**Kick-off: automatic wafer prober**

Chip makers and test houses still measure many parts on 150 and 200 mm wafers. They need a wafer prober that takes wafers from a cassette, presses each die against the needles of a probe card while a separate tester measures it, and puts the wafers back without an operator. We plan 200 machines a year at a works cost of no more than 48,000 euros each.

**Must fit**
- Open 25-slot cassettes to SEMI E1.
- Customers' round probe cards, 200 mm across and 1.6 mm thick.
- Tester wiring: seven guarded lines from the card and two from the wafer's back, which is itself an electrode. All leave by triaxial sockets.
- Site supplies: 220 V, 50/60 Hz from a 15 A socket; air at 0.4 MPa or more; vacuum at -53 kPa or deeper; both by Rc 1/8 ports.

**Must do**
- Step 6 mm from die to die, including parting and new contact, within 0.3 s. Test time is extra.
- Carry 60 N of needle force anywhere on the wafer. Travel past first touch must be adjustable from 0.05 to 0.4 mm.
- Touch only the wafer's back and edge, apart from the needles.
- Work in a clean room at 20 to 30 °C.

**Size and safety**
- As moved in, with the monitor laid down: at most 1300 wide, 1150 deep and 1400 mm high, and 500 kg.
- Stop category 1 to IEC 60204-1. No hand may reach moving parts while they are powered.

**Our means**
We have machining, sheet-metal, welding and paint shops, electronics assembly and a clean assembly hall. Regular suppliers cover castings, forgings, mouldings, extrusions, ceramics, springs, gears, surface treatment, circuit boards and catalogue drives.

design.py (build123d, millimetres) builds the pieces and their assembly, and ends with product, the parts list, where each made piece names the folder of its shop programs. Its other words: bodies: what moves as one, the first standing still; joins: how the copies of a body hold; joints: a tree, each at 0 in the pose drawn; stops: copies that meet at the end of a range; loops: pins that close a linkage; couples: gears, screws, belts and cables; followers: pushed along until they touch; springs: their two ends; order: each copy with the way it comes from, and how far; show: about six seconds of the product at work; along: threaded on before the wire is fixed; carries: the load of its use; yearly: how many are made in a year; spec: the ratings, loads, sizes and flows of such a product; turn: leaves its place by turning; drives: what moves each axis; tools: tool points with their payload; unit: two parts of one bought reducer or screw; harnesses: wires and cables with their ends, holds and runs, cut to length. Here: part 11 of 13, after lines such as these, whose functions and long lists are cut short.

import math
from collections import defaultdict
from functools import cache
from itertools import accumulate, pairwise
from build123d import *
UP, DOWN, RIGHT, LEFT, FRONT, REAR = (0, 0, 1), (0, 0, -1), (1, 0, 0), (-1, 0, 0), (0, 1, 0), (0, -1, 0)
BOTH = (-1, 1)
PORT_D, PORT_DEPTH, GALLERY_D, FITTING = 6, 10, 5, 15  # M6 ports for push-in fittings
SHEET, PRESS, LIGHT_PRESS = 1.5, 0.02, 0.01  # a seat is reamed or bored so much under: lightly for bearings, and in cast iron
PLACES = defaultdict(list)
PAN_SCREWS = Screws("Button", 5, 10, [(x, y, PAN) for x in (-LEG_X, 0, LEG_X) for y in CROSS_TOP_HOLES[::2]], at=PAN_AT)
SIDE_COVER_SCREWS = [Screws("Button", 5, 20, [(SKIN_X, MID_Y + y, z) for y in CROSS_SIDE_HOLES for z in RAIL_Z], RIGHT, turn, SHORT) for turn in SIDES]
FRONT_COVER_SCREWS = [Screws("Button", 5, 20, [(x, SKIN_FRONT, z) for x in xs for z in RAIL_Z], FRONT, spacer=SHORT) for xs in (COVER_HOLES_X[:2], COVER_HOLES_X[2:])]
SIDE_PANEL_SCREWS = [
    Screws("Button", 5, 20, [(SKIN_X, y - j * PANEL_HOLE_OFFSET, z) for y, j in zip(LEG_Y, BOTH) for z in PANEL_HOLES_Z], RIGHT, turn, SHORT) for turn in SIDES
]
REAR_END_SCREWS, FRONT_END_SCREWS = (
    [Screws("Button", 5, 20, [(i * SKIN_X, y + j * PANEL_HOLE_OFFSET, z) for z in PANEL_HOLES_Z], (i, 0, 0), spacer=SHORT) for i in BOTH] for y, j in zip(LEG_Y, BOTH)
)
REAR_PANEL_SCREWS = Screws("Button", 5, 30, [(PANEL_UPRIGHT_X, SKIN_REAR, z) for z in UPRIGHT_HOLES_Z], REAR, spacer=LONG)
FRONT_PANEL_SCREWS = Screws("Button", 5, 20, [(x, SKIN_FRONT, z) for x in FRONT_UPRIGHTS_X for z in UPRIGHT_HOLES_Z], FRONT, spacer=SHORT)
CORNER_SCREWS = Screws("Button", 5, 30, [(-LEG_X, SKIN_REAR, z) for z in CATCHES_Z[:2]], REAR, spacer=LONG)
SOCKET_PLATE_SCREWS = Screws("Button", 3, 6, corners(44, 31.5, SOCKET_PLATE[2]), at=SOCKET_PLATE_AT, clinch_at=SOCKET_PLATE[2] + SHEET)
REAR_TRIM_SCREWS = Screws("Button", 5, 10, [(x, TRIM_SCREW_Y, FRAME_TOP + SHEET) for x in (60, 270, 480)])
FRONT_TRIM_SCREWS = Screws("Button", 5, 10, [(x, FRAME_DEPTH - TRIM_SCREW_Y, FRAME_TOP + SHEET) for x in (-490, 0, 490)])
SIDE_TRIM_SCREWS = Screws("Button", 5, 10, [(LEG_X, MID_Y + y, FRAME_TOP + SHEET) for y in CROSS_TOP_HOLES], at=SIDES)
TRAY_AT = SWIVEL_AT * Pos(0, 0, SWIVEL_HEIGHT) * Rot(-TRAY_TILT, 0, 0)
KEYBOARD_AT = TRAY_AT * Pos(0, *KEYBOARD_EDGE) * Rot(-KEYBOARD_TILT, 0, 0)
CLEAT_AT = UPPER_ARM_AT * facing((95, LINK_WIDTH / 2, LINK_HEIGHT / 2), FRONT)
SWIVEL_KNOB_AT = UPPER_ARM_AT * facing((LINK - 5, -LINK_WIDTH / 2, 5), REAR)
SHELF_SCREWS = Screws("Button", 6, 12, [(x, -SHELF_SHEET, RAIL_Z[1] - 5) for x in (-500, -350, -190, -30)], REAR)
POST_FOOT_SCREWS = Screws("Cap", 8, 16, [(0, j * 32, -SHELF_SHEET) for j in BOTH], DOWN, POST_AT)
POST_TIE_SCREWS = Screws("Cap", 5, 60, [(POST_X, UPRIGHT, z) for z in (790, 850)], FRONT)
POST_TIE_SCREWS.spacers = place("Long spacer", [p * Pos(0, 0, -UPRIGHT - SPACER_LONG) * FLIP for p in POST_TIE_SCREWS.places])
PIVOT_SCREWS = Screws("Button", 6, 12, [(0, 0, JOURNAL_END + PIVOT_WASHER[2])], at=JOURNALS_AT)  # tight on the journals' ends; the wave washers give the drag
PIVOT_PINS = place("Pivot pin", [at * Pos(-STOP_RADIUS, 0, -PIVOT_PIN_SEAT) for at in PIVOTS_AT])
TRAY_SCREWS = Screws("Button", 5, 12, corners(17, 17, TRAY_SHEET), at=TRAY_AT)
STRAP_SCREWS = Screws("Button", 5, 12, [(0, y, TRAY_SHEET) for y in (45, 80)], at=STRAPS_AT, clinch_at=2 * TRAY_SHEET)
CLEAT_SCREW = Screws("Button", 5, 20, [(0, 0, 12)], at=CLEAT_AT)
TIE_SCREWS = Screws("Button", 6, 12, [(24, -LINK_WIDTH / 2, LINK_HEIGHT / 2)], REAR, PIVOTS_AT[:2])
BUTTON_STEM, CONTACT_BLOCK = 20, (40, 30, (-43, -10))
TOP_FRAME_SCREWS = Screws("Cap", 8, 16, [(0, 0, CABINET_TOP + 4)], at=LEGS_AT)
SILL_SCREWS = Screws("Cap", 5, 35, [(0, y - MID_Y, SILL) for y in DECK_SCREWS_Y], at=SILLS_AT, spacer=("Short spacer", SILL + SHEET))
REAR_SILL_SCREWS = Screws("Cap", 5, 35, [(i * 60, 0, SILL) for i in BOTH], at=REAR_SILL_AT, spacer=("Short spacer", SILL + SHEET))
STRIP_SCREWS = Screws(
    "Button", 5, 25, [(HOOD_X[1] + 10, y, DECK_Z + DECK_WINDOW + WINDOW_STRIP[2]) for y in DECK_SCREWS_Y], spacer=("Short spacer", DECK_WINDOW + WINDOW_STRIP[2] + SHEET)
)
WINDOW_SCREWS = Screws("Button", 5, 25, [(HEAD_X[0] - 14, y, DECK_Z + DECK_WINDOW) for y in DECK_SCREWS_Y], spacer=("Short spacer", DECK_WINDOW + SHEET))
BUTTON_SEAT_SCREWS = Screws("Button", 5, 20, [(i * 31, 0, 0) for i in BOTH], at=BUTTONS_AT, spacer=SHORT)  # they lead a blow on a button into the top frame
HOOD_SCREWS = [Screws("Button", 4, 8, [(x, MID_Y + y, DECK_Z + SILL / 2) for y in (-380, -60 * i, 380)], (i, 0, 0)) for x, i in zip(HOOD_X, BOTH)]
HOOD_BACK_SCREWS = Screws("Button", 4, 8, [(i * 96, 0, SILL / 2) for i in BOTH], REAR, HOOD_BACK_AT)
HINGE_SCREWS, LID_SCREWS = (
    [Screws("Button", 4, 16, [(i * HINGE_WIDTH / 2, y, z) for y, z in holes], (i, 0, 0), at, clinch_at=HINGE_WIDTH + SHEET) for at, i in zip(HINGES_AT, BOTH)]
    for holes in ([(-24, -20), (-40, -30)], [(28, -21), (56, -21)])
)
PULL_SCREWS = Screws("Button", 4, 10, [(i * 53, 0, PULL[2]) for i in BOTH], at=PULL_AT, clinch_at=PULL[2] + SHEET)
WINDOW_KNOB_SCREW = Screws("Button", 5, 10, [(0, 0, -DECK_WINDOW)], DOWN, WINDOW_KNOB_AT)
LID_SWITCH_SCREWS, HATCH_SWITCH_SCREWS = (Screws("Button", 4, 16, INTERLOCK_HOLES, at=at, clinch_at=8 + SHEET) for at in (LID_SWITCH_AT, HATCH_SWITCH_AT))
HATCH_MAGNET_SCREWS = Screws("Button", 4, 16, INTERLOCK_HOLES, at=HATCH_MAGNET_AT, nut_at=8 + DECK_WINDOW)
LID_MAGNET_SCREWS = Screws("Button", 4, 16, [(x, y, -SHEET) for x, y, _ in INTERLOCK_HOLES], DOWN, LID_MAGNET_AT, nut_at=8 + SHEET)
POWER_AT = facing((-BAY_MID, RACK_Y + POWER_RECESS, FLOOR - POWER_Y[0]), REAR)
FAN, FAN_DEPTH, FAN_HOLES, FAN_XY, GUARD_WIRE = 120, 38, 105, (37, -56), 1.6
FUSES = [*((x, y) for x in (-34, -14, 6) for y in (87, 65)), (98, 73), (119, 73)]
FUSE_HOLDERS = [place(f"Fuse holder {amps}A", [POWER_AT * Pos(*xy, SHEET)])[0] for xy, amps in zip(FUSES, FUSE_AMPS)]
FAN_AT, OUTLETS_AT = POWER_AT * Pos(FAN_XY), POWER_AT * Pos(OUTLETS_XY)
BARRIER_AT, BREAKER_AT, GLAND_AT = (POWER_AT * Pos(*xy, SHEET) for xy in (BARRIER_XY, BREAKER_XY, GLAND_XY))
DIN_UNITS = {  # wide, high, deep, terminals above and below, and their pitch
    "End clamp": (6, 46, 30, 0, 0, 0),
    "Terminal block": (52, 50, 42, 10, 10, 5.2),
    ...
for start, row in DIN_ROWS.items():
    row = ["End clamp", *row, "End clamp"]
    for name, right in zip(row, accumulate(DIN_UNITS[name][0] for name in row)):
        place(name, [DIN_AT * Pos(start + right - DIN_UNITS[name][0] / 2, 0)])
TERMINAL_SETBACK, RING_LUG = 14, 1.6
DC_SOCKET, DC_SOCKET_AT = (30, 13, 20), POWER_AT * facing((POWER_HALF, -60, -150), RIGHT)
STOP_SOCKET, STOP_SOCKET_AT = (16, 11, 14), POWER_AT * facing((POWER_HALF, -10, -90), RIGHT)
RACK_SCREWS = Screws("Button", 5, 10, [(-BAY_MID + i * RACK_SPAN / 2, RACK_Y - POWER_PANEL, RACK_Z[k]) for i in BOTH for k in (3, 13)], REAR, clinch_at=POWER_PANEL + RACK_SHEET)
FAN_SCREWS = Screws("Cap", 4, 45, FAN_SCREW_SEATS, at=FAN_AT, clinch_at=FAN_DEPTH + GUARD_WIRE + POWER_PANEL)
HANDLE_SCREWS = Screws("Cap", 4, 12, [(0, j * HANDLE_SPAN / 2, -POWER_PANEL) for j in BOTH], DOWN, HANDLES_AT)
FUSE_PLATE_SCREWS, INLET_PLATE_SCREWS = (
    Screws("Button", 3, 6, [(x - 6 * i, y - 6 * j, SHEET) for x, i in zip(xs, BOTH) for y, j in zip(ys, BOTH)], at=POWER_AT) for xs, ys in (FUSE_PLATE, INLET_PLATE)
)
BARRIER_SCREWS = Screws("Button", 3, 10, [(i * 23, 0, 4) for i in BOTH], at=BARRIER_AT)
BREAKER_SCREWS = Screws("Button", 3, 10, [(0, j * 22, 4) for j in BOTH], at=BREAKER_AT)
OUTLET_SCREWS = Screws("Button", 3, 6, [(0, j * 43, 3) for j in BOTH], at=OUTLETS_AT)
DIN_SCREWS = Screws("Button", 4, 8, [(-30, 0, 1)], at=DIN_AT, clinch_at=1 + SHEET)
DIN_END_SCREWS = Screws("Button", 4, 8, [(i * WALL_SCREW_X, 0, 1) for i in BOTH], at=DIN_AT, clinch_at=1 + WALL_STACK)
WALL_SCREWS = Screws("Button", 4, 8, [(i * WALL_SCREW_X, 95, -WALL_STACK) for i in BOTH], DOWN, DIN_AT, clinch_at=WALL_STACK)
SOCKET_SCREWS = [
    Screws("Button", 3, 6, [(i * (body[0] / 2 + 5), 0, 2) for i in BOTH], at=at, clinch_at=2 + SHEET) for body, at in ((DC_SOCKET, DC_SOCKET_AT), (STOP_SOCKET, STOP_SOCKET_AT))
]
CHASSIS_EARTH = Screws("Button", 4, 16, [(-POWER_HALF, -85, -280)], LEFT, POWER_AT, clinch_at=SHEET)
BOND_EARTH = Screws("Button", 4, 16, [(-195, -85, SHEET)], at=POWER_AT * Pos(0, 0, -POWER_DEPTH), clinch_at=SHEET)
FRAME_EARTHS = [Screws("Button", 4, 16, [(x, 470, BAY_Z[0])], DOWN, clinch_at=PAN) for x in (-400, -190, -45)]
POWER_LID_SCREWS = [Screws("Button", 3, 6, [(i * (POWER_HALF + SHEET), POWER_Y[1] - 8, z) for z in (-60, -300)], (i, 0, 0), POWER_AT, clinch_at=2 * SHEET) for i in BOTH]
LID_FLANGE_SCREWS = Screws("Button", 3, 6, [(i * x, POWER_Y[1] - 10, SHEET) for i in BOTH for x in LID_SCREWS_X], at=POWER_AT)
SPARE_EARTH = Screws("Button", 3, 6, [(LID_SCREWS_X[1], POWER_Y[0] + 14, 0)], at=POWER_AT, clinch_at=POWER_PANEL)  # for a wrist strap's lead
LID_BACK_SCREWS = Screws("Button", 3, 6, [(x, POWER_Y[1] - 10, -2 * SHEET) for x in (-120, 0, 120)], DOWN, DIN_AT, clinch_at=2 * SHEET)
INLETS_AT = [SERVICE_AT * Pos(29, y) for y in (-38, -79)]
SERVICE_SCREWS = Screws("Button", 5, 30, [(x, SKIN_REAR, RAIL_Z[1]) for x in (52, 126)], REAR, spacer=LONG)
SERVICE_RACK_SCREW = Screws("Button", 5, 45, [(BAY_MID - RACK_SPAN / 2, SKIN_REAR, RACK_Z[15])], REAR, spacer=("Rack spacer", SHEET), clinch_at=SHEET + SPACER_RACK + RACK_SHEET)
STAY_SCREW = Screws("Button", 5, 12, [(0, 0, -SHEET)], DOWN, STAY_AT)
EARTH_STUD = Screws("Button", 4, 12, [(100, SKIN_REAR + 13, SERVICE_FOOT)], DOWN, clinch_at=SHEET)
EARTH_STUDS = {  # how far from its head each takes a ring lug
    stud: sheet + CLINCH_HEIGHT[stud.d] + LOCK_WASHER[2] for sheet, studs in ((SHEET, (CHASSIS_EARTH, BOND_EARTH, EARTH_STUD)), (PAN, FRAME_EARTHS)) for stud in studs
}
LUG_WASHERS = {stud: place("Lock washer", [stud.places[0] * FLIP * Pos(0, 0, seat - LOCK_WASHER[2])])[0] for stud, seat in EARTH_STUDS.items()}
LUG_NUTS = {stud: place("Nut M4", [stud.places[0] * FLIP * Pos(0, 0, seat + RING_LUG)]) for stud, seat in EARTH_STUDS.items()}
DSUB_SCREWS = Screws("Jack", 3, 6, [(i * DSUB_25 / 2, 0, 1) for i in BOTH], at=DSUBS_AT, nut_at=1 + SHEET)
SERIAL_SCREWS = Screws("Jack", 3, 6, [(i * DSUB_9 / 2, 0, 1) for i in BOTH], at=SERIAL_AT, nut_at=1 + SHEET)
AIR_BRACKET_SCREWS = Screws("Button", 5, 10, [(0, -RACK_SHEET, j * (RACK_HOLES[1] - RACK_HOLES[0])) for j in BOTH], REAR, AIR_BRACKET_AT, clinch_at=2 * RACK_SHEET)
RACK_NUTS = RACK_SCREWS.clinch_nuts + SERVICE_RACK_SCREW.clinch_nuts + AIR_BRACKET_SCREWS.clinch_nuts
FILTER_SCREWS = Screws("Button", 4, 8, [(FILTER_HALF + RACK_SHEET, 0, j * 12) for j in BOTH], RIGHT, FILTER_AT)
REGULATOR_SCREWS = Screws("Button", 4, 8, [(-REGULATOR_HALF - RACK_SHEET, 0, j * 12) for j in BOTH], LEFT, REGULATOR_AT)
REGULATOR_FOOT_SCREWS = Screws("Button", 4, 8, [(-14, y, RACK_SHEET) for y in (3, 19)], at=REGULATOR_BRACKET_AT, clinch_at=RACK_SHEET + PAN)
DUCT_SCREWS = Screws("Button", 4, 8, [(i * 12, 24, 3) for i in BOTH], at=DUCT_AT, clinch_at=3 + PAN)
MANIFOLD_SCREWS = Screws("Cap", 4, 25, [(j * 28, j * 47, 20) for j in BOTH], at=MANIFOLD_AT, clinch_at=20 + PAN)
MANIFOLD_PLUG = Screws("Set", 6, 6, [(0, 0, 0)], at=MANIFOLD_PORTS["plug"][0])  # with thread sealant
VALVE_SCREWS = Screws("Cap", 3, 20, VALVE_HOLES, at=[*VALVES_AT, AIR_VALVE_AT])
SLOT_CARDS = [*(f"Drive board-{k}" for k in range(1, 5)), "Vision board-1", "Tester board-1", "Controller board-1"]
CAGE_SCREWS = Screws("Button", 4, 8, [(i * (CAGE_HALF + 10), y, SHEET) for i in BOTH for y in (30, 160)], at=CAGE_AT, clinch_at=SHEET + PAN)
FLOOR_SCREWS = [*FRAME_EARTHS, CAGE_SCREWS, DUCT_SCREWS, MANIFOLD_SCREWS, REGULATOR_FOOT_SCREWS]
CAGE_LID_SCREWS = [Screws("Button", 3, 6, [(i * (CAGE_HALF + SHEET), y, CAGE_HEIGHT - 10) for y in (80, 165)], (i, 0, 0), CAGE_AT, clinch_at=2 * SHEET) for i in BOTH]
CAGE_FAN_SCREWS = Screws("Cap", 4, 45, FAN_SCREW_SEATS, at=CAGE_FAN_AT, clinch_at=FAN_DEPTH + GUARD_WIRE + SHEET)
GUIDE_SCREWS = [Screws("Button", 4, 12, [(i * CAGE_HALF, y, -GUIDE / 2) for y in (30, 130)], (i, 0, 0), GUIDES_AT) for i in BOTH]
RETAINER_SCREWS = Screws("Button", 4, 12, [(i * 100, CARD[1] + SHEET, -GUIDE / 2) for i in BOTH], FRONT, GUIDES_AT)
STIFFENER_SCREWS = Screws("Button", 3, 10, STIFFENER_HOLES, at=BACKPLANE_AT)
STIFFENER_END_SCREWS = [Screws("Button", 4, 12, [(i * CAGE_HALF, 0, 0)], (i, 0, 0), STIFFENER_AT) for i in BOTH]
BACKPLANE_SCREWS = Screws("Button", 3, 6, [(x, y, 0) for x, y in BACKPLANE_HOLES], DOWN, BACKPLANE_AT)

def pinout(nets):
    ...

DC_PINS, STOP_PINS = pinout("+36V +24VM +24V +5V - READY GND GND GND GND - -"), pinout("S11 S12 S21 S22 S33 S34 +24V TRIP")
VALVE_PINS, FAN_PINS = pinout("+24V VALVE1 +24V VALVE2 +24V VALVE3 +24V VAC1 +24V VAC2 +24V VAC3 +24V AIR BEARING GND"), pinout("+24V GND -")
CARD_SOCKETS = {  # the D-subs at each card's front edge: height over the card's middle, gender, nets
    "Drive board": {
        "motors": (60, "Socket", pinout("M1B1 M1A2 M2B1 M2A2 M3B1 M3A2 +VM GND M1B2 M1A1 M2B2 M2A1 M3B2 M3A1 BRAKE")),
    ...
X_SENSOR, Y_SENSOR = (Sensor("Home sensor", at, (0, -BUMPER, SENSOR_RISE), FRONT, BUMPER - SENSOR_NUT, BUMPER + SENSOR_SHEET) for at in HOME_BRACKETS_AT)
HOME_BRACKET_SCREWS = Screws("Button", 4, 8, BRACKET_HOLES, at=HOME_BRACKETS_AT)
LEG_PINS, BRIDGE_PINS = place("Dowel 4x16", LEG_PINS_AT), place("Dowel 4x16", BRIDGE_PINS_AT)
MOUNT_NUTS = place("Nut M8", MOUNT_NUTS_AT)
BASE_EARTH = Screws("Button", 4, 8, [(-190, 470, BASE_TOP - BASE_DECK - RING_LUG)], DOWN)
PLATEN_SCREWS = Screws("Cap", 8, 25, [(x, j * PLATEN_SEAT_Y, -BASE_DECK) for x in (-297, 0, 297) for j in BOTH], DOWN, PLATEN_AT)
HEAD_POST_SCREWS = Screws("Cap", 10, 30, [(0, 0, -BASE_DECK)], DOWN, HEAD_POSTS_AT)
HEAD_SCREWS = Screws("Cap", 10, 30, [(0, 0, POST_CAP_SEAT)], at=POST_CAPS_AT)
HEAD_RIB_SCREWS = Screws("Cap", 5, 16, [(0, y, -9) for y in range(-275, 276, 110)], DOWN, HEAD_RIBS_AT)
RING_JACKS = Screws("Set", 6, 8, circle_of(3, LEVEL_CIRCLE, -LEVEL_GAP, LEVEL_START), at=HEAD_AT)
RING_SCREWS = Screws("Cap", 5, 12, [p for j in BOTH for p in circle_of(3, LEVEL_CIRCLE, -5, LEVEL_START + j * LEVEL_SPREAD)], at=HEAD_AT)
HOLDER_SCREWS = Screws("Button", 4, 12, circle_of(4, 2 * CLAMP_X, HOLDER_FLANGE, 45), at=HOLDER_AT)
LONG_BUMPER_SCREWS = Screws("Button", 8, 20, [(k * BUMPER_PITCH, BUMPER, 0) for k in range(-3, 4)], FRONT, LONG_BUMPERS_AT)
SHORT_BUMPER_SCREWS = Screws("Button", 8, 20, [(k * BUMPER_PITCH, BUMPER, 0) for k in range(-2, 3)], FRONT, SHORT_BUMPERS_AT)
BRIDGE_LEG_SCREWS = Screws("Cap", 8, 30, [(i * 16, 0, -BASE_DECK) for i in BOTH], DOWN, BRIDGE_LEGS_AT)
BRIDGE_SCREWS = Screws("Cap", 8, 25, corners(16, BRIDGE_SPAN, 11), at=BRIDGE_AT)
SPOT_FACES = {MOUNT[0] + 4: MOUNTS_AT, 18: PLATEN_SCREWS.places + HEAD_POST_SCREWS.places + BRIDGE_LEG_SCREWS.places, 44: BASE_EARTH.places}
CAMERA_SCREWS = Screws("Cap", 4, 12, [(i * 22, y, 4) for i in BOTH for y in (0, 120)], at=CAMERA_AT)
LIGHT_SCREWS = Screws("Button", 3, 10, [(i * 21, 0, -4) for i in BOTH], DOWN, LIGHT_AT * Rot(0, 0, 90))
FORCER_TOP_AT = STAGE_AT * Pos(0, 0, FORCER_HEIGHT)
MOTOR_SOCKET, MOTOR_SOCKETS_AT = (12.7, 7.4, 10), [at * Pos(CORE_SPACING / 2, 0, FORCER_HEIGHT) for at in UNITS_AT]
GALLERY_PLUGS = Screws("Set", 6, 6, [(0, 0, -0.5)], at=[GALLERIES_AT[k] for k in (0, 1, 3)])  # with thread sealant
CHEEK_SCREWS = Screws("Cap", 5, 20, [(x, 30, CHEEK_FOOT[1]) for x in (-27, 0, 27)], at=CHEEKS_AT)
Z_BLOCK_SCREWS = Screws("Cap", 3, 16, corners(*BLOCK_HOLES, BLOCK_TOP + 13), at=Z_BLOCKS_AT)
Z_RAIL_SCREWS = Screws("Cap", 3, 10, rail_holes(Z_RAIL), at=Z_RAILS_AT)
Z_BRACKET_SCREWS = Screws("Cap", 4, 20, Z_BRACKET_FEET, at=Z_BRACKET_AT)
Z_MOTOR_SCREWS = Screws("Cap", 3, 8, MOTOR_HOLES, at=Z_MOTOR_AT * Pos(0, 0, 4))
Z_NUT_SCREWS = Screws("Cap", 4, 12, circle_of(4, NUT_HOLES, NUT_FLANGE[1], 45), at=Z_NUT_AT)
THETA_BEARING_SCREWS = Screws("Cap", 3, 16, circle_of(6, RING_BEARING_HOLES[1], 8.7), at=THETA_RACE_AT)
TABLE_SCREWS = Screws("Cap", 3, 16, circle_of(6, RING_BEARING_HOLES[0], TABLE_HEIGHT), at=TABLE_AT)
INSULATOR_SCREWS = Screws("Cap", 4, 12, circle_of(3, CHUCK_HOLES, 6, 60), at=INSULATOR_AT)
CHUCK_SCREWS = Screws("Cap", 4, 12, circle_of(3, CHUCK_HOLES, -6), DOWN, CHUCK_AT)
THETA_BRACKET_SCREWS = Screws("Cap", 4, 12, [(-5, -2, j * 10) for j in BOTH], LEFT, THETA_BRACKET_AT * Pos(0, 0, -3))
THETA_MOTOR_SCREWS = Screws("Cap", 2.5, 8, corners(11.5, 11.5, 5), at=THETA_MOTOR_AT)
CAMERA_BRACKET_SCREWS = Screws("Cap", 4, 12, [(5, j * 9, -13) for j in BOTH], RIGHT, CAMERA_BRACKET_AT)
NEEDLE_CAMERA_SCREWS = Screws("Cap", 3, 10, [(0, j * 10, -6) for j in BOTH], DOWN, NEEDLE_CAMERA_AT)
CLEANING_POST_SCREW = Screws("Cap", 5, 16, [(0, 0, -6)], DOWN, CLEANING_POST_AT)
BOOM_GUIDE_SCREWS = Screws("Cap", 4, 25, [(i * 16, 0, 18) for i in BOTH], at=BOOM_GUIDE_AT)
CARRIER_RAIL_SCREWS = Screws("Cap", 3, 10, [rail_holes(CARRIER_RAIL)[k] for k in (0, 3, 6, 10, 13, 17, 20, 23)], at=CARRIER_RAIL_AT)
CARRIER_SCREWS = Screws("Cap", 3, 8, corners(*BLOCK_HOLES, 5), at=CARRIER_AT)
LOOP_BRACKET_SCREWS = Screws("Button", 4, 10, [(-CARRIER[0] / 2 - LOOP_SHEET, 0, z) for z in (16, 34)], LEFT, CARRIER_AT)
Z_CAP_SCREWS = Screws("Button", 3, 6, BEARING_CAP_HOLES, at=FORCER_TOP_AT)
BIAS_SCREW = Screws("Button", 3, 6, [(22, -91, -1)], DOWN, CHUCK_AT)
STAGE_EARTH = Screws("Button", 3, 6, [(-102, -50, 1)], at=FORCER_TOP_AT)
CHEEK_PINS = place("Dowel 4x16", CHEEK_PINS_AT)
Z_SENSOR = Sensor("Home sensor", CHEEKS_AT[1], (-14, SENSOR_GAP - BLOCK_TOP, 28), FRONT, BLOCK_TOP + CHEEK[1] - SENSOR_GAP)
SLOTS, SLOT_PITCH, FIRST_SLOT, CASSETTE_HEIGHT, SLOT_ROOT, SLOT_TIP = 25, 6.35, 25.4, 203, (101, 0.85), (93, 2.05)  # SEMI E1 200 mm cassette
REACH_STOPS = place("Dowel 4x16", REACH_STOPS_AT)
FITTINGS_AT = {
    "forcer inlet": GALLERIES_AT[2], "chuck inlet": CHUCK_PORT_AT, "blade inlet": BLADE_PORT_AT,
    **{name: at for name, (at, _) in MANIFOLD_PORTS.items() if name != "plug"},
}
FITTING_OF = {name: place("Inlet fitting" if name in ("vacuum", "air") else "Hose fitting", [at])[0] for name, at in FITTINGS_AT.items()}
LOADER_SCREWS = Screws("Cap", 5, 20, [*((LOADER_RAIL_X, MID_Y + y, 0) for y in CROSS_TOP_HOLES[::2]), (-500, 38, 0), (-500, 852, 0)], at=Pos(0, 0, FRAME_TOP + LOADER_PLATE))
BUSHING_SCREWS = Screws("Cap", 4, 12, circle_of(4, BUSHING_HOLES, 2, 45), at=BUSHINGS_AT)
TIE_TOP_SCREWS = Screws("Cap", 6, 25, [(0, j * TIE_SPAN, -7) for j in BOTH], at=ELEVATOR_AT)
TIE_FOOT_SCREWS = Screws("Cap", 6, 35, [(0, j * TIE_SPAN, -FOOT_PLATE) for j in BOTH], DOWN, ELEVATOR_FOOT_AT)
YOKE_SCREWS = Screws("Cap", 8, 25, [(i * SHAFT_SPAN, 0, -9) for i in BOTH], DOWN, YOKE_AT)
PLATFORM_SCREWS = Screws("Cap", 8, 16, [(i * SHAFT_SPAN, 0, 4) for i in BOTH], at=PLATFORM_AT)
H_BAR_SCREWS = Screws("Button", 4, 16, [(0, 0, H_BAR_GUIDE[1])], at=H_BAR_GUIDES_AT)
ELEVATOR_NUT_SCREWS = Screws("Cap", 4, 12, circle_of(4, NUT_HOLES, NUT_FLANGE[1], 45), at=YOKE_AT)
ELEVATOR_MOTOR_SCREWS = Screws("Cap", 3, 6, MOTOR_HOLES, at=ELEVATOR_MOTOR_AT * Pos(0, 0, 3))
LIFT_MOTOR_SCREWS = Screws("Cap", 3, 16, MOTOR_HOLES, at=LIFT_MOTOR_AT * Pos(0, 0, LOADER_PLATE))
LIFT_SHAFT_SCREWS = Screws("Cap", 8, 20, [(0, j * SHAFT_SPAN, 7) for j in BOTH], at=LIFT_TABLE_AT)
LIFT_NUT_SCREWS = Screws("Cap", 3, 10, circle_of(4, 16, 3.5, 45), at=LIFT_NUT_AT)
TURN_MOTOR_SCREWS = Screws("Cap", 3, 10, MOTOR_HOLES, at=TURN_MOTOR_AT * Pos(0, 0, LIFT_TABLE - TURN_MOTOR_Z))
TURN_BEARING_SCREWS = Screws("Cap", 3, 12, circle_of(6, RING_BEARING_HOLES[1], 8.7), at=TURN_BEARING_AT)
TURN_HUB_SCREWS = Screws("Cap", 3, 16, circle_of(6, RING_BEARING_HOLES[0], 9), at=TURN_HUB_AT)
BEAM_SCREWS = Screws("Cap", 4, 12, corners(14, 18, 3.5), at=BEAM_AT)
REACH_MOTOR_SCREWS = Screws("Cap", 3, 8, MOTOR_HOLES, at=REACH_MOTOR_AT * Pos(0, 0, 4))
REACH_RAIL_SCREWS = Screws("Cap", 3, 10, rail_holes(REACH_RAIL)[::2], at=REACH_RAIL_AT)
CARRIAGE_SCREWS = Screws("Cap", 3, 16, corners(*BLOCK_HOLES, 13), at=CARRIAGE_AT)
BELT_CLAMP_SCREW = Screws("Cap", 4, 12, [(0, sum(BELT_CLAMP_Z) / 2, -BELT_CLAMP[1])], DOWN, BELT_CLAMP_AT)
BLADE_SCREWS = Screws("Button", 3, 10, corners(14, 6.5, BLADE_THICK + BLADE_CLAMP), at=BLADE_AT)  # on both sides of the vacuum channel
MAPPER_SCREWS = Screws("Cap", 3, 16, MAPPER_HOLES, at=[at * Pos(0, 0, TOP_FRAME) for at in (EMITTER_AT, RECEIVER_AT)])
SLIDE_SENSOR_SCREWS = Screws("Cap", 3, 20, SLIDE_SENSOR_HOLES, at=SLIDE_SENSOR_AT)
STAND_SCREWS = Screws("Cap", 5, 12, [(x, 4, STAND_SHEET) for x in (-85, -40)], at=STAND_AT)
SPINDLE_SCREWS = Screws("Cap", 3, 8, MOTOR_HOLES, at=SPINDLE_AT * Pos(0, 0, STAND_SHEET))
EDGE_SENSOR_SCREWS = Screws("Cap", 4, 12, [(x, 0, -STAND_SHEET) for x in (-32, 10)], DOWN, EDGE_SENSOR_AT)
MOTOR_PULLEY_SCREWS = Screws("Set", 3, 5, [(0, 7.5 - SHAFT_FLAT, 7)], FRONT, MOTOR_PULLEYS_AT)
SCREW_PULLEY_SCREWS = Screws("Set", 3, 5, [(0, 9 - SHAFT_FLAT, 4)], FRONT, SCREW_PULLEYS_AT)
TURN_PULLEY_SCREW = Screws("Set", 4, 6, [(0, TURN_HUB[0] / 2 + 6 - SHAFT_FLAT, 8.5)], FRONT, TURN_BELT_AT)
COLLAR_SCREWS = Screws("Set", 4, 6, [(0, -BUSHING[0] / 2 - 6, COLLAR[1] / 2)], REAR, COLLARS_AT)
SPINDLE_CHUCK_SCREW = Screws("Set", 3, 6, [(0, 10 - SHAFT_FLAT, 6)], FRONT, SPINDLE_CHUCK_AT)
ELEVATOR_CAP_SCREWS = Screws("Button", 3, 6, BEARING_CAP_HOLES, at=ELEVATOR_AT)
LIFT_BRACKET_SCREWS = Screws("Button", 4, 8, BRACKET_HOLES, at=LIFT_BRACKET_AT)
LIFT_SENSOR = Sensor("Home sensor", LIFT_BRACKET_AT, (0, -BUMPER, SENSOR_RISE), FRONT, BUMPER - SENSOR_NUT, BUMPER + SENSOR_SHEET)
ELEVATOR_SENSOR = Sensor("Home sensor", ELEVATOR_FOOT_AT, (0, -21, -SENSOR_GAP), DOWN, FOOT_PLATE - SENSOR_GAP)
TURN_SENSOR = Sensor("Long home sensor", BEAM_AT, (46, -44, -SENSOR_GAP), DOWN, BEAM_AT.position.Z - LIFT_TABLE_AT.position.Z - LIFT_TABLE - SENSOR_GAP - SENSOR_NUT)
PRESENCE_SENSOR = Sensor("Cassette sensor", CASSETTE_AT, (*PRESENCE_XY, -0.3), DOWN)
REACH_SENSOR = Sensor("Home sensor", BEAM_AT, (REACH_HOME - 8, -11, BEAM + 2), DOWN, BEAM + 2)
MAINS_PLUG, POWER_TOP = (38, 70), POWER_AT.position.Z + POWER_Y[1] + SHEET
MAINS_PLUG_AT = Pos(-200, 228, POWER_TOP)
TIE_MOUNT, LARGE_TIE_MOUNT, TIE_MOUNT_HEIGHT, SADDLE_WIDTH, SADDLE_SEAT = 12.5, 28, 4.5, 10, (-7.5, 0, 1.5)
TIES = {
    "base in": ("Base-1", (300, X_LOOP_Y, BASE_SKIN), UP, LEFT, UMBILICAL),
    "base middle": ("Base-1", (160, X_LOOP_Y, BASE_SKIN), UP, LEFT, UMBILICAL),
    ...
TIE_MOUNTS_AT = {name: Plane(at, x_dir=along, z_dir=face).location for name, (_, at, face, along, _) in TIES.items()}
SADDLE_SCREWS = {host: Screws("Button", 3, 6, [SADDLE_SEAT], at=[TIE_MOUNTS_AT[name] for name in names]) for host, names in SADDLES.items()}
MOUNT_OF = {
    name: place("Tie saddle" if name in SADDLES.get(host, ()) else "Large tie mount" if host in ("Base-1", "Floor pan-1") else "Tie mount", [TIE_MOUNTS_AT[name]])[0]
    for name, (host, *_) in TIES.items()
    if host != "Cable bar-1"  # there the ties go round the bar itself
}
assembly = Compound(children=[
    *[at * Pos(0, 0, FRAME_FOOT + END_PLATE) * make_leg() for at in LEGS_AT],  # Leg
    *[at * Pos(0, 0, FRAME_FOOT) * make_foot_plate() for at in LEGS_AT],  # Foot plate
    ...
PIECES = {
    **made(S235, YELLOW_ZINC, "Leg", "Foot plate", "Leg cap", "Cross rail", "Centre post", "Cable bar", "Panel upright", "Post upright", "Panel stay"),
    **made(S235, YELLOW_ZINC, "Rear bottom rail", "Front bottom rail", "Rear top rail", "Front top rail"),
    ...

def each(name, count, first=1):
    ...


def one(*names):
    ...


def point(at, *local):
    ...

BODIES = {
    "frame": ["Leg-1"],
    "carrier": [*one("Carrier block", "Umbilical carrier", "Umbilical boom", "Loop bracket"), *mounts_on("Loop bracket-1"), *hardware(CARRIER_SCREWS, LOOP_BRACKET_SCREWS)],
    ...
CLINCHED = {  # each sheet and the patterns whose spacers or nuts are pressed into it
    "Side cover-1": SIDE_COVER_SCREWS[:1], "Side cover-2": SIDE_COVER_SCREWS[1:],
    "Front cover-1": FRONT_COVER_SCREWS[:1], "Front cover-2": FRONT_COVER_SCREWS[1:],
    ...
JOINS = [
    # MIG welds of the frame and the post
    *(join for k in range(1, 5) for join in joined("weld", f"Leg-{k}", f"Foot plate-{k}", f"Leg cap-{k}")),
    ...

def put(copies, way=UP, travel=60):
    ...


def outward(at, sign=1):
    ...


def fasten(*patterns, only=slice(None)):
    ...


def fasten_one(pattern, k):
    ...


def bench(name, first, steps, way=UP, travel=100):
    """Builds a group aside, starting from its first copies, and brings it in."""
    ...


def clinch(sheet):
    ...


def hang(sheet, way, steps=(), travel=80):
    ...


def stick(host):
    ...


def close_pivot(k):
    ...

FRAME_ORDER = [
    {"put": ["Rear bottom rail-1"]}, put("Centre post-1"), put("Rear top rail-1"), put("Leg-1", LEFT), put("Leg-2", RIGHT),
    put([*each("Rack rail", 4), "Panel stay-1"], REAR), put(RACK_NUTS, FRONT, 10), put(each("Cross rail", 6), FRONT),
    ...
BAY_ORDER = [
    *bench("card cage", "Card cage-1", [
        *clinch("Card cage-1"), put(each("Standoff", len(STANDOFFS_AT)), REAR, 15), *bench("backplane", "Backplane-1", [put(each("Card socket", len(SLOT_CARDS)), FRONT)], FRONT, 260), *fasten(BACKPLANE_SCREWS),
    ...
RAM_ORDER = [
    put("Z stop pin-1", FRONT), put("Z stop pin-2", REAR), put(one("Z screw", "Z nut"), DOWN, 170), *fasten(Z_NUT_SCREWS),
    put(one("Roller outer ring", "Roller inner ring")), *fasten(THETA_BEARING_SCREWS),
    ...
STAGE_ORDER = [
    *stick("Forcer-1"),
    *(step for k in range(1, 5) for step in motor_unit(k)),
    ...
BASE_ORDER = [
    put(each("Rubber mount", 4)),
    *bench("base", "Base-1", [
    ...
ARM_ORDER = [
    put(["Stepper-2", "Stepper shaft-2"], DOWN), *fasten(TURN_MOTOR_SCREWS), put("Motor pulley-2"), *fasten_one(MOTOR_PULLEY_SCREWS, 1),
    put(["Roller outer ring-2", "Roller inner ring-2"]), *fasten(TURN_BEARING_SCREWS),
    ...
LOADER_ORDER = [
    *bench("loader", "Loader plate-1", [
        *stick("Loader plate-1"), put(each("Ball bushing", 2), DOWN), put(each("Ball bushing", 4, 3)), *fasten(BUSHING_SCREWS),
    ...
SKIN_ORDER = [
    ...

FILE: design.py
    *(
        step
        for sheet, way in (("Side panel-1", RIGHT), ("Side panel-2", LEFT), ("Side cover-1", RIGHT), ("Side cover-2", LEFT), ("Front cover-1", FRONT), ("Front cover-2", FRONT), ("Corner cover-1", REAR))
        for step in (*hang(sheet, way), *fasten(*CLINCHED[sheet]))
    ),
    *bench("top frame", "Top frame-1", [put(one("Mapping emitter", "Mapping receiver"), DOWN), *fasten(MAPPER_SCREWS), *stick("Top frame-1")]), *fasten(TOP_FRAME_SCREWS),
    *hang("Loader deck-1", UP, [put("Lid switch-1"), *fasten(LID_SWITCH_SCREWS)]), put([*each("Hood sill", 2), "Rear sill-1"]), *fasten(SILL_SCREWS, REAR_SILL_SCREWS),
    *hang("Bridge deck-1", UP, [put(["Lid switch-2", *one("Stop button", "Start button")]), put(each("Button nut", 2), DOWN), put(one("Stop contacts", "Start contacts"), DOWN), *fasten(HATCH_SWITCH_SCREWS)]),
    *fasten(BUTTON_SEAT_SCREWS), put("Deck window-1"), *fasten(WINDOW_SCREWS), *hang("Front panel-1", FRONT), *fasten(*FRONT_END_SCREWS, FRONT_PANEL_SCREWS),
    *bench("hatch", "Deck hatch-1", [put(["Window knob-1", "Lid magnet-2"]), *fasten(WINDOW_KNOB_SCREW, HATCH_MAGNET_SCREWS)]),
    *stick("Deck window-1"), *stick("Loader deck-1"), *stick("Post-1"),
    *bench("cassette", "Cassette-1", [put(each("Wafer", SLOTS, 2), REAR, 220)]),
    *bench("hood", "Hood shell-1", [
        *clinch("Hood shell-1"), put("Hood back-1", REAR), put(one("Hinge body", "Hinge leaf"), LEFT), put(["Hinge body-2", "Hinge leaf-2"], RIGHT), *fasten(*HINGE_SCREWS),
        *hang("Hood lid-1", UP, [put("Reflector-1", DOWN, 20)], 250), put("Lid magnet-1", REAR), put("Lid pull-1", FRONT), *fasten(*LID_SCREWS, LID_MAGNET_SCREWS, PULL_SCREWS),
    ], UP, 300),
    *fasten(*HOOD_SCREWS, HOOD_BACK_SCREWS),
    put("Window strip-1"), *fasten(STRIP_SCREWS),
    *bench("head plate", "Head plate-1", [put(each("Head rib", 2), DOWN), *fasten(HEAD_RIB_SCREWS), *stick("Head plate-1")]),
    put(each("Head washer", 4)), *fasten(HEAD_SCREWS), *bench("insert ring", "Insert ring-1", fasten(RING_JACKS)), *fasten(RING_SCREWS),
    *bench("card holder", "Card holder-1", [put(each("Card pin", 2))]), *fasten(HOLDER_SCREWS),
    *bench("probe card", "Probe card-1", [put("Card stiffener-1"), put(each("Card knob", 2)), put("Needle ring-1", DOWN)]), put(each("Card clamp", 2)), put(each("Thumb screw", 2)),
]

CONSOLE_ORDER = [
    put("Friction washer-1"), *bench("lower arm", "Lower arm-1", [put("Pivot bush-1", DOWN), put([PIVOT_PINS[1], "Pivot journal-2"]), *fasten_one(TIE_SCREWS, 0)]), *close_pivot(1),
    put("Friction washer-2"),
    *bench("upper arm", "Upper arm-1", [
        put("Pivot bush-2", DOWN), put([PIVOT_PINS[2], "Pivot bush-3"]),
        put("Cable cleat-1", outward(CLEAT_AT)), *fasten(CLEAT_SCREW), *fasten_one(TIE_SCREWS, 1), put("Arm knob-1", outward(SWIVEL_KNOB_AT)),
        put("Friction washer-3"), *bench("swivel", "Swivel-1", [put("Pivot journal-3", DOWN)]), *close_pivot(3),
    ]),
    *close_pivot(2),
    *bench("trays", "Keyboard tray-1", [put(each("Tray strap", 2), DOWN), put(STRAP_SCREWS.clinch_nuts, outward(TRAY_AT, -1), 5), put("Monitor tray-1"), *fasten(STRAP_SCREWS)]),
    *fasten(TRAY_SCREWS), put("Keyboard-1", outward(KEYBOARD_AT)),
    put(one("Monitor", "Monitor stand")), put(one("Tower pole", "Tower base", "Smoked lens", "Green lens")),
]


# Cables and hoses

CORE_COLOURS = "white brown green yellow grey pink blue red black violet".split()  # DIN 47100
SOCKET_PINS = {use: pins for sockets in CARD_SOCKETS.values() for use, (_, _, pins) in sockets.items()}
MOTOR_CABLE, SENSOR_CABLE, CAMERA_CABLE = ("black 4x0.22 robot cable", 4), ("black 3x0.08 robot cable", 2.5), ("black 4x0.08 screened robot cable", 3.5)
PAIR_CABLE, FAN_CABLE, POWER_PAIR = ("black 2x0.14 cable", 2.5), ("black 2x0.25 fan cable", 3), ("black 2x1 mains cable", 6)
CONTROL_PAIR, CONTROL_QUAD = ("black 2x0.22 cable", 2.8), ("black 4x0.22 cable", 3.6)
GREEN_HOSE, BLACK_HOSE = ("green PU hose", 4), ("black PU hose", 8)


def end(copy, by, at, *local, out, **more):
    return {"on": copy, "by": by, "at": point(at, *local), "out": list(out), **more}


def card_end(k, use):
    """A plug at the front edge of the board in slot k; its crimped contacts are threaded first, and then pushed into the shell."""
    uses = list(CARD_SOCKETS[SLOT_CARDS[k].split("-")[0]])
    return {"board": SLOT_CARDS[k], "ref": f"J{2 + uses.index(use)}", "out": list(FRONT), "fitted_in_place": True, "keyed": "a sleeve with the slot's number"}


def unit_end(k):
    """The socket of a motor unit: the outer coil is on pins 1 and 2, the inner one on 3 and 4. Current into an odd pin strengthens that core's outer pole."""
    return end(f"Motor socket-{k}", "Micro-Fit 2x3", MOTOR_SOCKETS_AT[k - 1], 0, 0, MOTOR_SOCKET[2], out=UP, keyed="the length of its branch")


def sensor_end(sensor):
    return end(sensor.copy, "lead", sensor.at, 0, 0, sensor.length, out=outward(sensor.at))


def stud_end(stud, out):
    return end(stud.copies[0], "ring M4", stud.places[0], 0, 0, -EARTH_STUDS[stud], out=out, row=list(outward(stud.places[0], -1)))


def hose_end(port):
    return end(FITTING_OF[port], "fitting", FITTINGS_AT[port], 0, 0, FITTING, out=outward(FITTINGS_AT[port]))


def loop_plug(mate, out):
    """A half of the plug pair at which the elevator's flexing lead is renewed."""
    return {"by": "JST SM 3", "at": point(TIE_MOUNTS_AT["rail corner"], 55, 0, 6), "out": list(out), "row": list(UP), "mates": mate, "fitted_in_place": True}


def panel_end(copy, at, by="solder"):
    return end(copy, by, at, 0, 0, -9, out=FRONT, row=list(RIGHT), pitch=1.4)

def button_end(copy, at, contacts):
    """Two screw terminals for each contact, under the button."""
    pins = [point(at, x, 5 * j, CONTACT_BLOCK[2][0]) for x in contacts for j in BOTH]
    return end(copy, "ferrule", at, 0, 0, CONTACT_BLOCK[2][0], out=DOWN, row=list(RIGHT), pins={str(k): pin for k, pin in enumerate(pins, 1)})


def terminals(name, side, ways=None):
    """The screw terminals on top of a rail unit (side 1) or under it."""
    _, height, depth, above, below, pitch = DIN_UNITS[name]
    count, row = above if side > 0 else below, PLACES[name][0] * Pos(0, side * height / 2, depth - TERMINAL_SETBACK)
    xs = {str(k): (k - (count + 1) / 2) * pitch for k in ways or range(1, count + 1)}
    return end(f"{name}-1", "ferrule", row, sum(xs.values()) / len(xs), 0, 0, out=(0, 0, side), row=list(RIGHT), pins={k: point(row, x, 0, 0) for k, x in xs.items()})


def ties(*names):
    rise = {name: TIE_MOUNT_HEIGHT * (name in MOUNT_OF) + TIES[name][4] / 2 for name in names}
    return {name: {"tie": MOUNT_OF.get(name, TIES[name][0]), "at": point(TIE_MOUNTS_AT[name], 0, 0, rise[name]), "along": list(TIES[name][3])} for name in names}


def run(first, length, last, *points, **more):
    return {"via": [first, length, *map(list, points), last], **more}


def on_forcer(*points):
    return [point(FORCER_TOP_AT, *p) for p in points]


def coiled(centre, radius, pitch, turns):
    """Spare cable, wound about a line along y."""
    return [point(Pos(centre) * Rot(0, 45 * k, 0), -radius, pitch * k / 8, 0) for k in range(round(8 * turns))]


def in_power(*points):
    return [point(POWER_AT, *p) for p in points]


def cable(kind, first, last, amps=None, nets=None, pins=(), to=None):
    """nets: by the pins of the first end; pins: those that the cable takes; to: their pins at the last end, if these are not 1, 2, 3 and so on."""
    cores = [[nets[a], str(a), str(b), CORE_COLOURS[k % 10], amps] for k, (a, b) in enumerate(zip(pins, to or range(1, len(pins) + 1)))]
    return {"kind": kind[0], "d": kind[1], "from": first, "to": last, **({"cores": cores} if cores else {"amps": amps} if amps else {})}


def motor_cable(first, last, bridge, amps, kind=MOTOR_CABLE, brake=(), to=None):
    return cable(kind, first, last, amps, SOCKET_PINS["motors"], (2 * bridge + 8, 2 * bridge, 2 * bridge - 1, 2 * bridge + 7, *brake), to)


def sensor_cable(first, last, way):
    return cable(SENSOR_CABLE, first, last, 0.1, SOCKET_PINS["sensors"], (way, way + 4, way + 8))


def forcer_cables(axis, bridge):
    """Each phase runs through the axis's two motor units in series; pins 5 and 6 of the first only pass the return on.
    The twin is the same unit turned half round: its inner core lies 98 whole pitches from the first's outer one, and its poles change sides. So it takes both phases swapped and reversed."""
    link = pinout(f"- M{bridge}A - M{bridge}B M{bridge}A2 M{bridge}B2")
    return [
        motor_cable("xy drive", f"{axis} motor", bridge, 1.7, to=(1, 5, 3, 6)),
        cable(MOTOR_CABLE, f"{axis} motor", f"{axis} twin", 1.7, link, (2, 5, 4, 6), to=(4, 3, 2, 1)),
    ]


def chain(net, wire, amps, *pins):
    return [[net, a, b, wire, amps] for a, b in pairwise(pins)]


def line(name, kind, first, last, length, *points, after, **cores):
    """A harness of one cable or hose."""
    return {"name": name, "after": after, "ends": {"a": first, "b": last}, "runs": [run("a", length, "b", *points)], "cables": [cable(kind, "a", "b", **cores)]}


def earth_strap(name, first, last, length, *points, after):
    return {"name": name, "after": after, "ends": {"a": first, "b": last}, "runs": [run("a", length, "b", *points)], "wires": chain("PE", "2.5 mm2 green-yellow", 0, "a.1", "b.1")}


BULKHEAD_ENDS = [end(copy, "fitting", at, 0, 0, -22, out=FRONT) for copy, at in zip(one("Air bulkhead", "Vacuum bulkhead"), INLETS_AT)]
BAY_DONE, CONDUIT, FAN_LEAD = SERVICE_SCREWS.copies[-1], "conduit 19", (42, FAN / 2, 10)
LIVE, NEUTRAL, EARTH, PLUS, MINUS, CONTROL = "1 mm2 brown", "1 mm2 blue", "1.5 mm2 green-yellow", "1 mm2 red", "1 mm2 black", "0.5 mm2 violet"
RAIL_UNITS = [("filter", "Mains filter", -1), ("relay", "Safety relay", 1), *((name, f"{name.capitalize()} supply", -1) for name in ("logic", "stepper", "forcer"))]  # and the side of each one's input

POWER_HARNESSES = [
    {
        "name": "Mains cord",
        "after": "Mains plug-1",
        "ends": {
            "terminals": {**terminals("Terminal block", -1, (1, 2, 3)), "after": DIN_SCREWS.copies[-1]},
            "plug": end("Mains plug-1", "lead", MAINS_PLUG_AT, 0, 0, MAINS_PLUG[0] / 2, out=REAR),
        },
        "holds": {"gland": {"by": "Cord gland-1", "at": point(GLAND_AT, 0, 0, 6), "along": list(REAR)}, **ties("cord up", "cord down", "cord back")},
        "runs": [
            run("terminals", 370, "gland", *in_power((-176, -80, -295), (-172, -102, -235), (-168, -82, -100))),
            run("gland", 465, "cord up", (-450, -35, 178), (-488, -62, 215), (-497, -45, 295), (-480, -20, 378), (-464, 35, 415)),
            run("cord up", 430, "cord down", (-490, 165, 399), (-440, 220, 399), (-392, 170, 416), (-415, 85, 443), (-428, 36, 423)),
            run("cord down", 330, "cord back", (-408, 18, 308), (-340, 12, 278), (-270, 12, 305)),
            run("cord back", 260, "plug", (-232, 36, 422), (-215, 88, 438), (-202, 178, 413)),
        ],
        "cables": [{
            **cable(("black 3x2.5 rubber mains cord", 13), "terminals", "plug"),
            "cores": [["L", "1", "1", "brown", 3], ["N", "2", "2", "blue", 3], ["PE", "3", "3", "green-yellow", 0]],
        }],
    },
    {
        "name": "Power module",  # terminals 3 to 6 are earth, with one conductor in each clamp; 7 to 10 are bridged for the filtered neutral
        "after": LUG_WASHERS[CHASSIS_EARTH],
        "ends": {
            "terminals top": terminals("Terminal block", 1, range(1, 8)),
            "terminals foot": terminals("Terminal block", -1, range(4, 11)),
            **{f"{name} in": terminals(unit, side) for name, unit, side in RAIL_UNITS},
            **{f"{name} out": terminals(unit, -side) for name, unit, side in RAIL_UNITS},
            **{f"F{k}": end(FUSE_HOLDERS[k - 1], "spade 4.8", POWER_AT, *xy, SHEET - 32, out=FRONT, row=list(RIGHT), pitch=7) for k, xy in enumerate(FUSES, 1)},
            "breaker": end("Breaker-1", "spade 4.8", BREAKER_AT, 0, 0, -45, out=FRONT, row=list(UP), pitch=8),
            "outlets": end("Outlet strip-1", "spade 4.8", OUTLETS_AT, 0, 0, -24, out=FRONT, row=list(RIGHT), pitch=8),
            "barrier": end("Barrier strip-1", "solder", BARRIER_AT, 9, 0, 0, out=FRONT, row=list(RIGHT), pitch=9),
            "socket": end("DC socket-1", "lead", DC_SOCKET_AT, 0, 0, -DC_SOCKET[2], out=LEFT, row=list(UP), pitch=2.7),
            "stop socket": end("Stop socket-1", "lead", STOP_SOCKET_AT, -2, 0, -STOP_SOCKET[2], out=LEFT, row=list(UP), pitch=2),
            "trip pins": end("Stop socket-1", "lead", STOP_SOCKET_AT, 6, 0, -STOP_SOCKET[2], out=LEFT, row=list(UP), pins={str(k): point(STOP_SOCKET_AT, 2 * k - 9, 0, -STOP_SOCKET[2]) for k in (7, 8)}),
            "trip coil": end("Breaker-1", "lead", BREAKER_AT, 9.5, 0, -35, out=RIGHT, row=list(UP), pitch=5),
            "stud": stud_end(CHASSIS_EARTH, REAR),
        },
        "holds": {
            **ties("low front", "low DC", "low left", "low middle", "low right", "wall left", "high left", "high middle", "high right", "wall right"),
            **{name: {"at": point(POWER_AT, x, 76, -95), "along": list(way)} for name, x, way in (("mains fuses", -73, RIGHT), ("DC fuses", 153, LEFT))},
        },
        "runs": [
            run("low right", 130, "low middle", cover="sleeve"),
            run("low middle", 105, "low left", cover="sleeve"),
            run("low left", 80, "low front", *in_power((-96, -112, -188)), cover="sleeve"),
            run("low left", 185, "wall left", *in_power((-160, -70, -205), (-198, -30, -220)), cover="sleeve"),
            run("wall left", 205, "high left", *in_power((-200, 90, -250), (-190, 112, -315)), cover="sleeve"),
            run("high left", 110, "high middle", cover="sleeve"),
            run("high middle", 130, "high right", cover="sleeve"),
            run("high right", 240, "wall right", *in_power((175, 110, -315), (200, 95, -250)), cover="sleeve"),
            run("wall right", 110, "DC fuses", *in_power((196, 82, -115)), cover="sleeve"),
            run("wall left", 250, "mains fuses", *in_power((-198, 72, -190), (-165, 78, -112)), cover="sleeve"),
            run("wall right", 245, "socket", *in_power((185, 60, -125), (145, 0, -135), (155, -55, -150)), cover="ties"),
            run("low front", 195, "breaker", *in_power((-114, -90, -102), (-165, -36, -90)), cover="sleeve"),
            run("low front", 150, "outlets", *in_power((-84, -102, -102), (-69, -66, -75)), cover="sleeve"),
            run("low left", 175, "terminals foot", *in_power((-148, -100, -240), (-150, -70, -305)), cover="sleeve"),
            run("low left", 145, "stud", *in_power((-165, -116, -205), (-200, -105, -230))),
            run("low left", 140, "filter in", *in_power((-100, -110, -225), (-108, -85, -278)), cover="sleeve"),
            run("relay out", 235, "low DC", *in_power((-64, -80, -255), (-55, -92, -190), (-20, -112, -150)), cover="sleeve"),
            run("low DC", 185, "socket", *in_power((100, -105, -150), (140, -62, -150))),
            run("low DC", 240, "stop socket", *in_power((95, -112, -140), (135, -70, -100), (160, -16, -90)), cover="sleeve"),
            run("DC fuses", 150, "trip pins", *in_power((132, 50, -105), (150, 4, -92))),
            run("DC fuses", 350, "trip coil", *in_power((100, 45, -98), (10, 12, -80), (-80, -5, -60), (-125, -21, -36)), cover="sleeve"),
            run("low middle", 115, "logic in", *in_power((2, -110, -212), (2, -85, -250)), cover="sleeve"),
            run("low right", 115, "stepper in", *in_power((75, -112, -208), (60, -95, -236)), cover="sleeve"),
            run("low right", 80, "forcer in", *in_power((132, -110, -205), (140, -92, -222)), cover="sleeve"),
            run("high left", 115, "terminals top", *in_power((-165, 105, -318), (-170, 65, -310)), cover="sleeve"),
            run("high left", 120, "filter out", *in_power((-116, 110, -312), (-110, 85, -285)), cover="sleeve"),
            run("high middle", 135, "relay in", *in_power((-58, 112, -310), (-64, 85, -270))),
            run("high middle", 145, "logic out", *in_power((-4, 114, -308), (2, 90, -258))),
            run("high right", 145, "stepper out", *in_power((68, 115, -305), (60, 102, -248))),
            run("high right", 165, "forcer out", *in_power((132, 115, -300), (140, 102, -234))),
            run("DC fuses", 148, "barrier", *in_power((88, 84, -62))),
            *(run("mains fuses" if k < 4 else "DC fuses", length, f"F{k + 1}", cover="sleeve") for k, length in enumerate((75, 75, 90, 90, 175, 175, 85, 70))),
        ],
        "wires": [
            *chain("L2", LIVE, 3, "filter out.1", "F1.1", "F2.1", "F3.1", "F4.1"), *chain("N2", NEUTRAL, 3, "filter out.2", "terminals top.7"),
            *(
                wire
                for k, (load, amps) in enumerate((("logic in", 0.3), ("stepper in", 1.2), ("forcer in", 1), ("outlets", 1)), 1)
                for wire in (*chain(f"L2{k}", LIVE, amps, f"F{k}.2", f"{load}.1"), *chain("N2", NEUTRAL, amps, f"terminals foot.{6 + k}", f"{load}.2"))
            ),
            *chain("PE", EARTH, 0, "terminals foot.4", "stud.1"), *chain("PE", EARTH, 0, "terminals foot.5", "filter in.3"), *chain("PE", EARTH, 0, "terminals top.3", "outlets.3"),
            *chain("PE", EARTH, 0, "terminals foot.6", "forcer in.3"), *chain("PE", EARTH, 0, "terminals top.5", "logic in.3"), *chain("PE", EARTH, 0, "terminals top.6", "stepper in.3"),
            *chain("PE>GND", EARTH, 0, "terminals top.4", "stepper out.5"),
            *chain("+24V1", "1.5 mm2 red", 6.75, "stepper out.1", "F5.1"), *chain("+24V2", PLUS, 4, "F5.2", "relay in.1"),
            *chain("+36V1", PLUS, 3, "forcer out.1", "F6.1"), *chain("+36V2", PLUS, 3, "F6.2", "relay in.2"),
            *chain("+24V1", PLUS, 2.75, "F5.1", "F7.1"), *chain("+24V", PLUS, 2.3, "F7.2", "socket.3"),
            *chain("+24V", CONTROL, 0.45, "F7.2", "relay in.3", "barrier.1", "relay in.4", "trip pins.7"), *chain("GND", MINUS, 0.1, "forcer out.4", "relay in.5"),
            *chain("+5V1", PLUS, 2, "logic out.1", "F8.1"), *chain("+5V", PLUS, 2, "F8.2", "socket.4"), *chain("GND", MINUS, 2, "logic out.3", "socket.10"),
            *chain("GND", MINUS, 0.25, "logic out.4", "barrier.2"), *chain("GND", MINUS, 3, "forcer out.3", "socket.7"),
            *chain("TRIP", CONTROL, 0.1, "trip pins.8", "trip coil.1"), *chain("GND", CONTROL, 0.1, "barrier.2", "trip coil.2"),
            *([STOP_PINS[k], f"stop socket.{k}", f"relay out.{k + 3}", CONTROL, 0.05] for k in range(1, 7)),
        ],

        "cables": [  # the unfiltered mains and the supplies to the cage have sheaths of their own
            {**cable(POWER_PAIR, "terminals top", "breaker"), "cores": [["L", "1", "1", "brown", 3], ["N", "2", "3", "blue", 3]]},
            {**cable(POWER_PAIR, "breaker", "filter in"), "cores": [["L1", "2", "1", "brown", 3], ["N1", "4", "2", "blue", 3]]},
            cable(POWER_PAIR, "socket", "stepper out", 4, DC_PINS, (8, 9), (4, 6)),
            cable(("black 3x0.75 control cable", 5.5), "socket", "relay out", 4, DC_PINS, (2, 1, 6)),
        ],
    },
    line(
        "Fan lead", FAN_CABLE, end("Fan frame-1", "lead", FAN_AT, *FAN_LEAD, out=UP),
        end("Barrier strip-1", "screw", BARRIER_AT, 9, -7, 9, out=DOWN, row=list(RIGHT), pitch=9), 74,
        after=FAN_SCREWS.copies[-1], amps=0.25, nets=FAN_PINS, pins=(1, 2),
    ),
    {
        "name": "Cage supply",
        "after": RACK_SCREWS.copies[-1],
        "ends": {"module": end("DC socket-1", "Mini-Fit 2x6", DC_SOCKET_AT, 0, 0, 2, out=RIGHT, row=list(UP)), "backplane": {"board": "Backplane-1", "ref": "J8"}},
        "holds": ties("floor supply"),
        "runs": [
            run("module", 230, "floor supply", (5, 202, 196), (35, 268, 165)),
            run("floor supply", 280, "backplane", (200, 280, 150), (275, 258, 180), (304, 290, 203)),
        ],
        "cables": [{
            **cable(("black 9x1 control cable", 11), "module", "backplane"),
            "cores": [[DC_PINS[k + 1], str(k + 1), str(k + 1), CORE_COLOURS[k], amps] for k, amps in enumerate((3, 4, 2.3, 2, 0, 0.1, 3, 4, 2.3, 2)) if amps],
        }],
    },
    earth_strap(
        "Module earth", {**stud_end(BOND_EARTH, RIGHT), "after": LUG_WASHERS[BOND_EARTH]}, stud_end(FRAME_EARTHS[0], REAR), 120, (-420, 395, 172), (-402, 430, 150),
        after=LUG_WASHERS[FRAME_EARTHS[-1]],
    ),
    earth_strap(
        "Base earth", end(BASE_EARTH.copies[0], "ring M4", BASE_EARTH.places[0], 0, 0, -RING_LUG, out=REAR, row=list(DOWN)), stud_end(FRAME_EARTHS[1], REAR), 490,
        (-190, 430, 550), (-190, 420, 350), (-190, 430, 165),
        after=BASE_EARTH.copies[0],
    ),
    earth_strap("Panel earth", stud_end(EARTH_STUD, FRONT), stud_end(FRAME_EARTHS[2], REAR), 575, (85, 28, 352), (52, 70, 350), (-10, 300, 260), (-45, 420, 155), after=BAY_DONE),
]
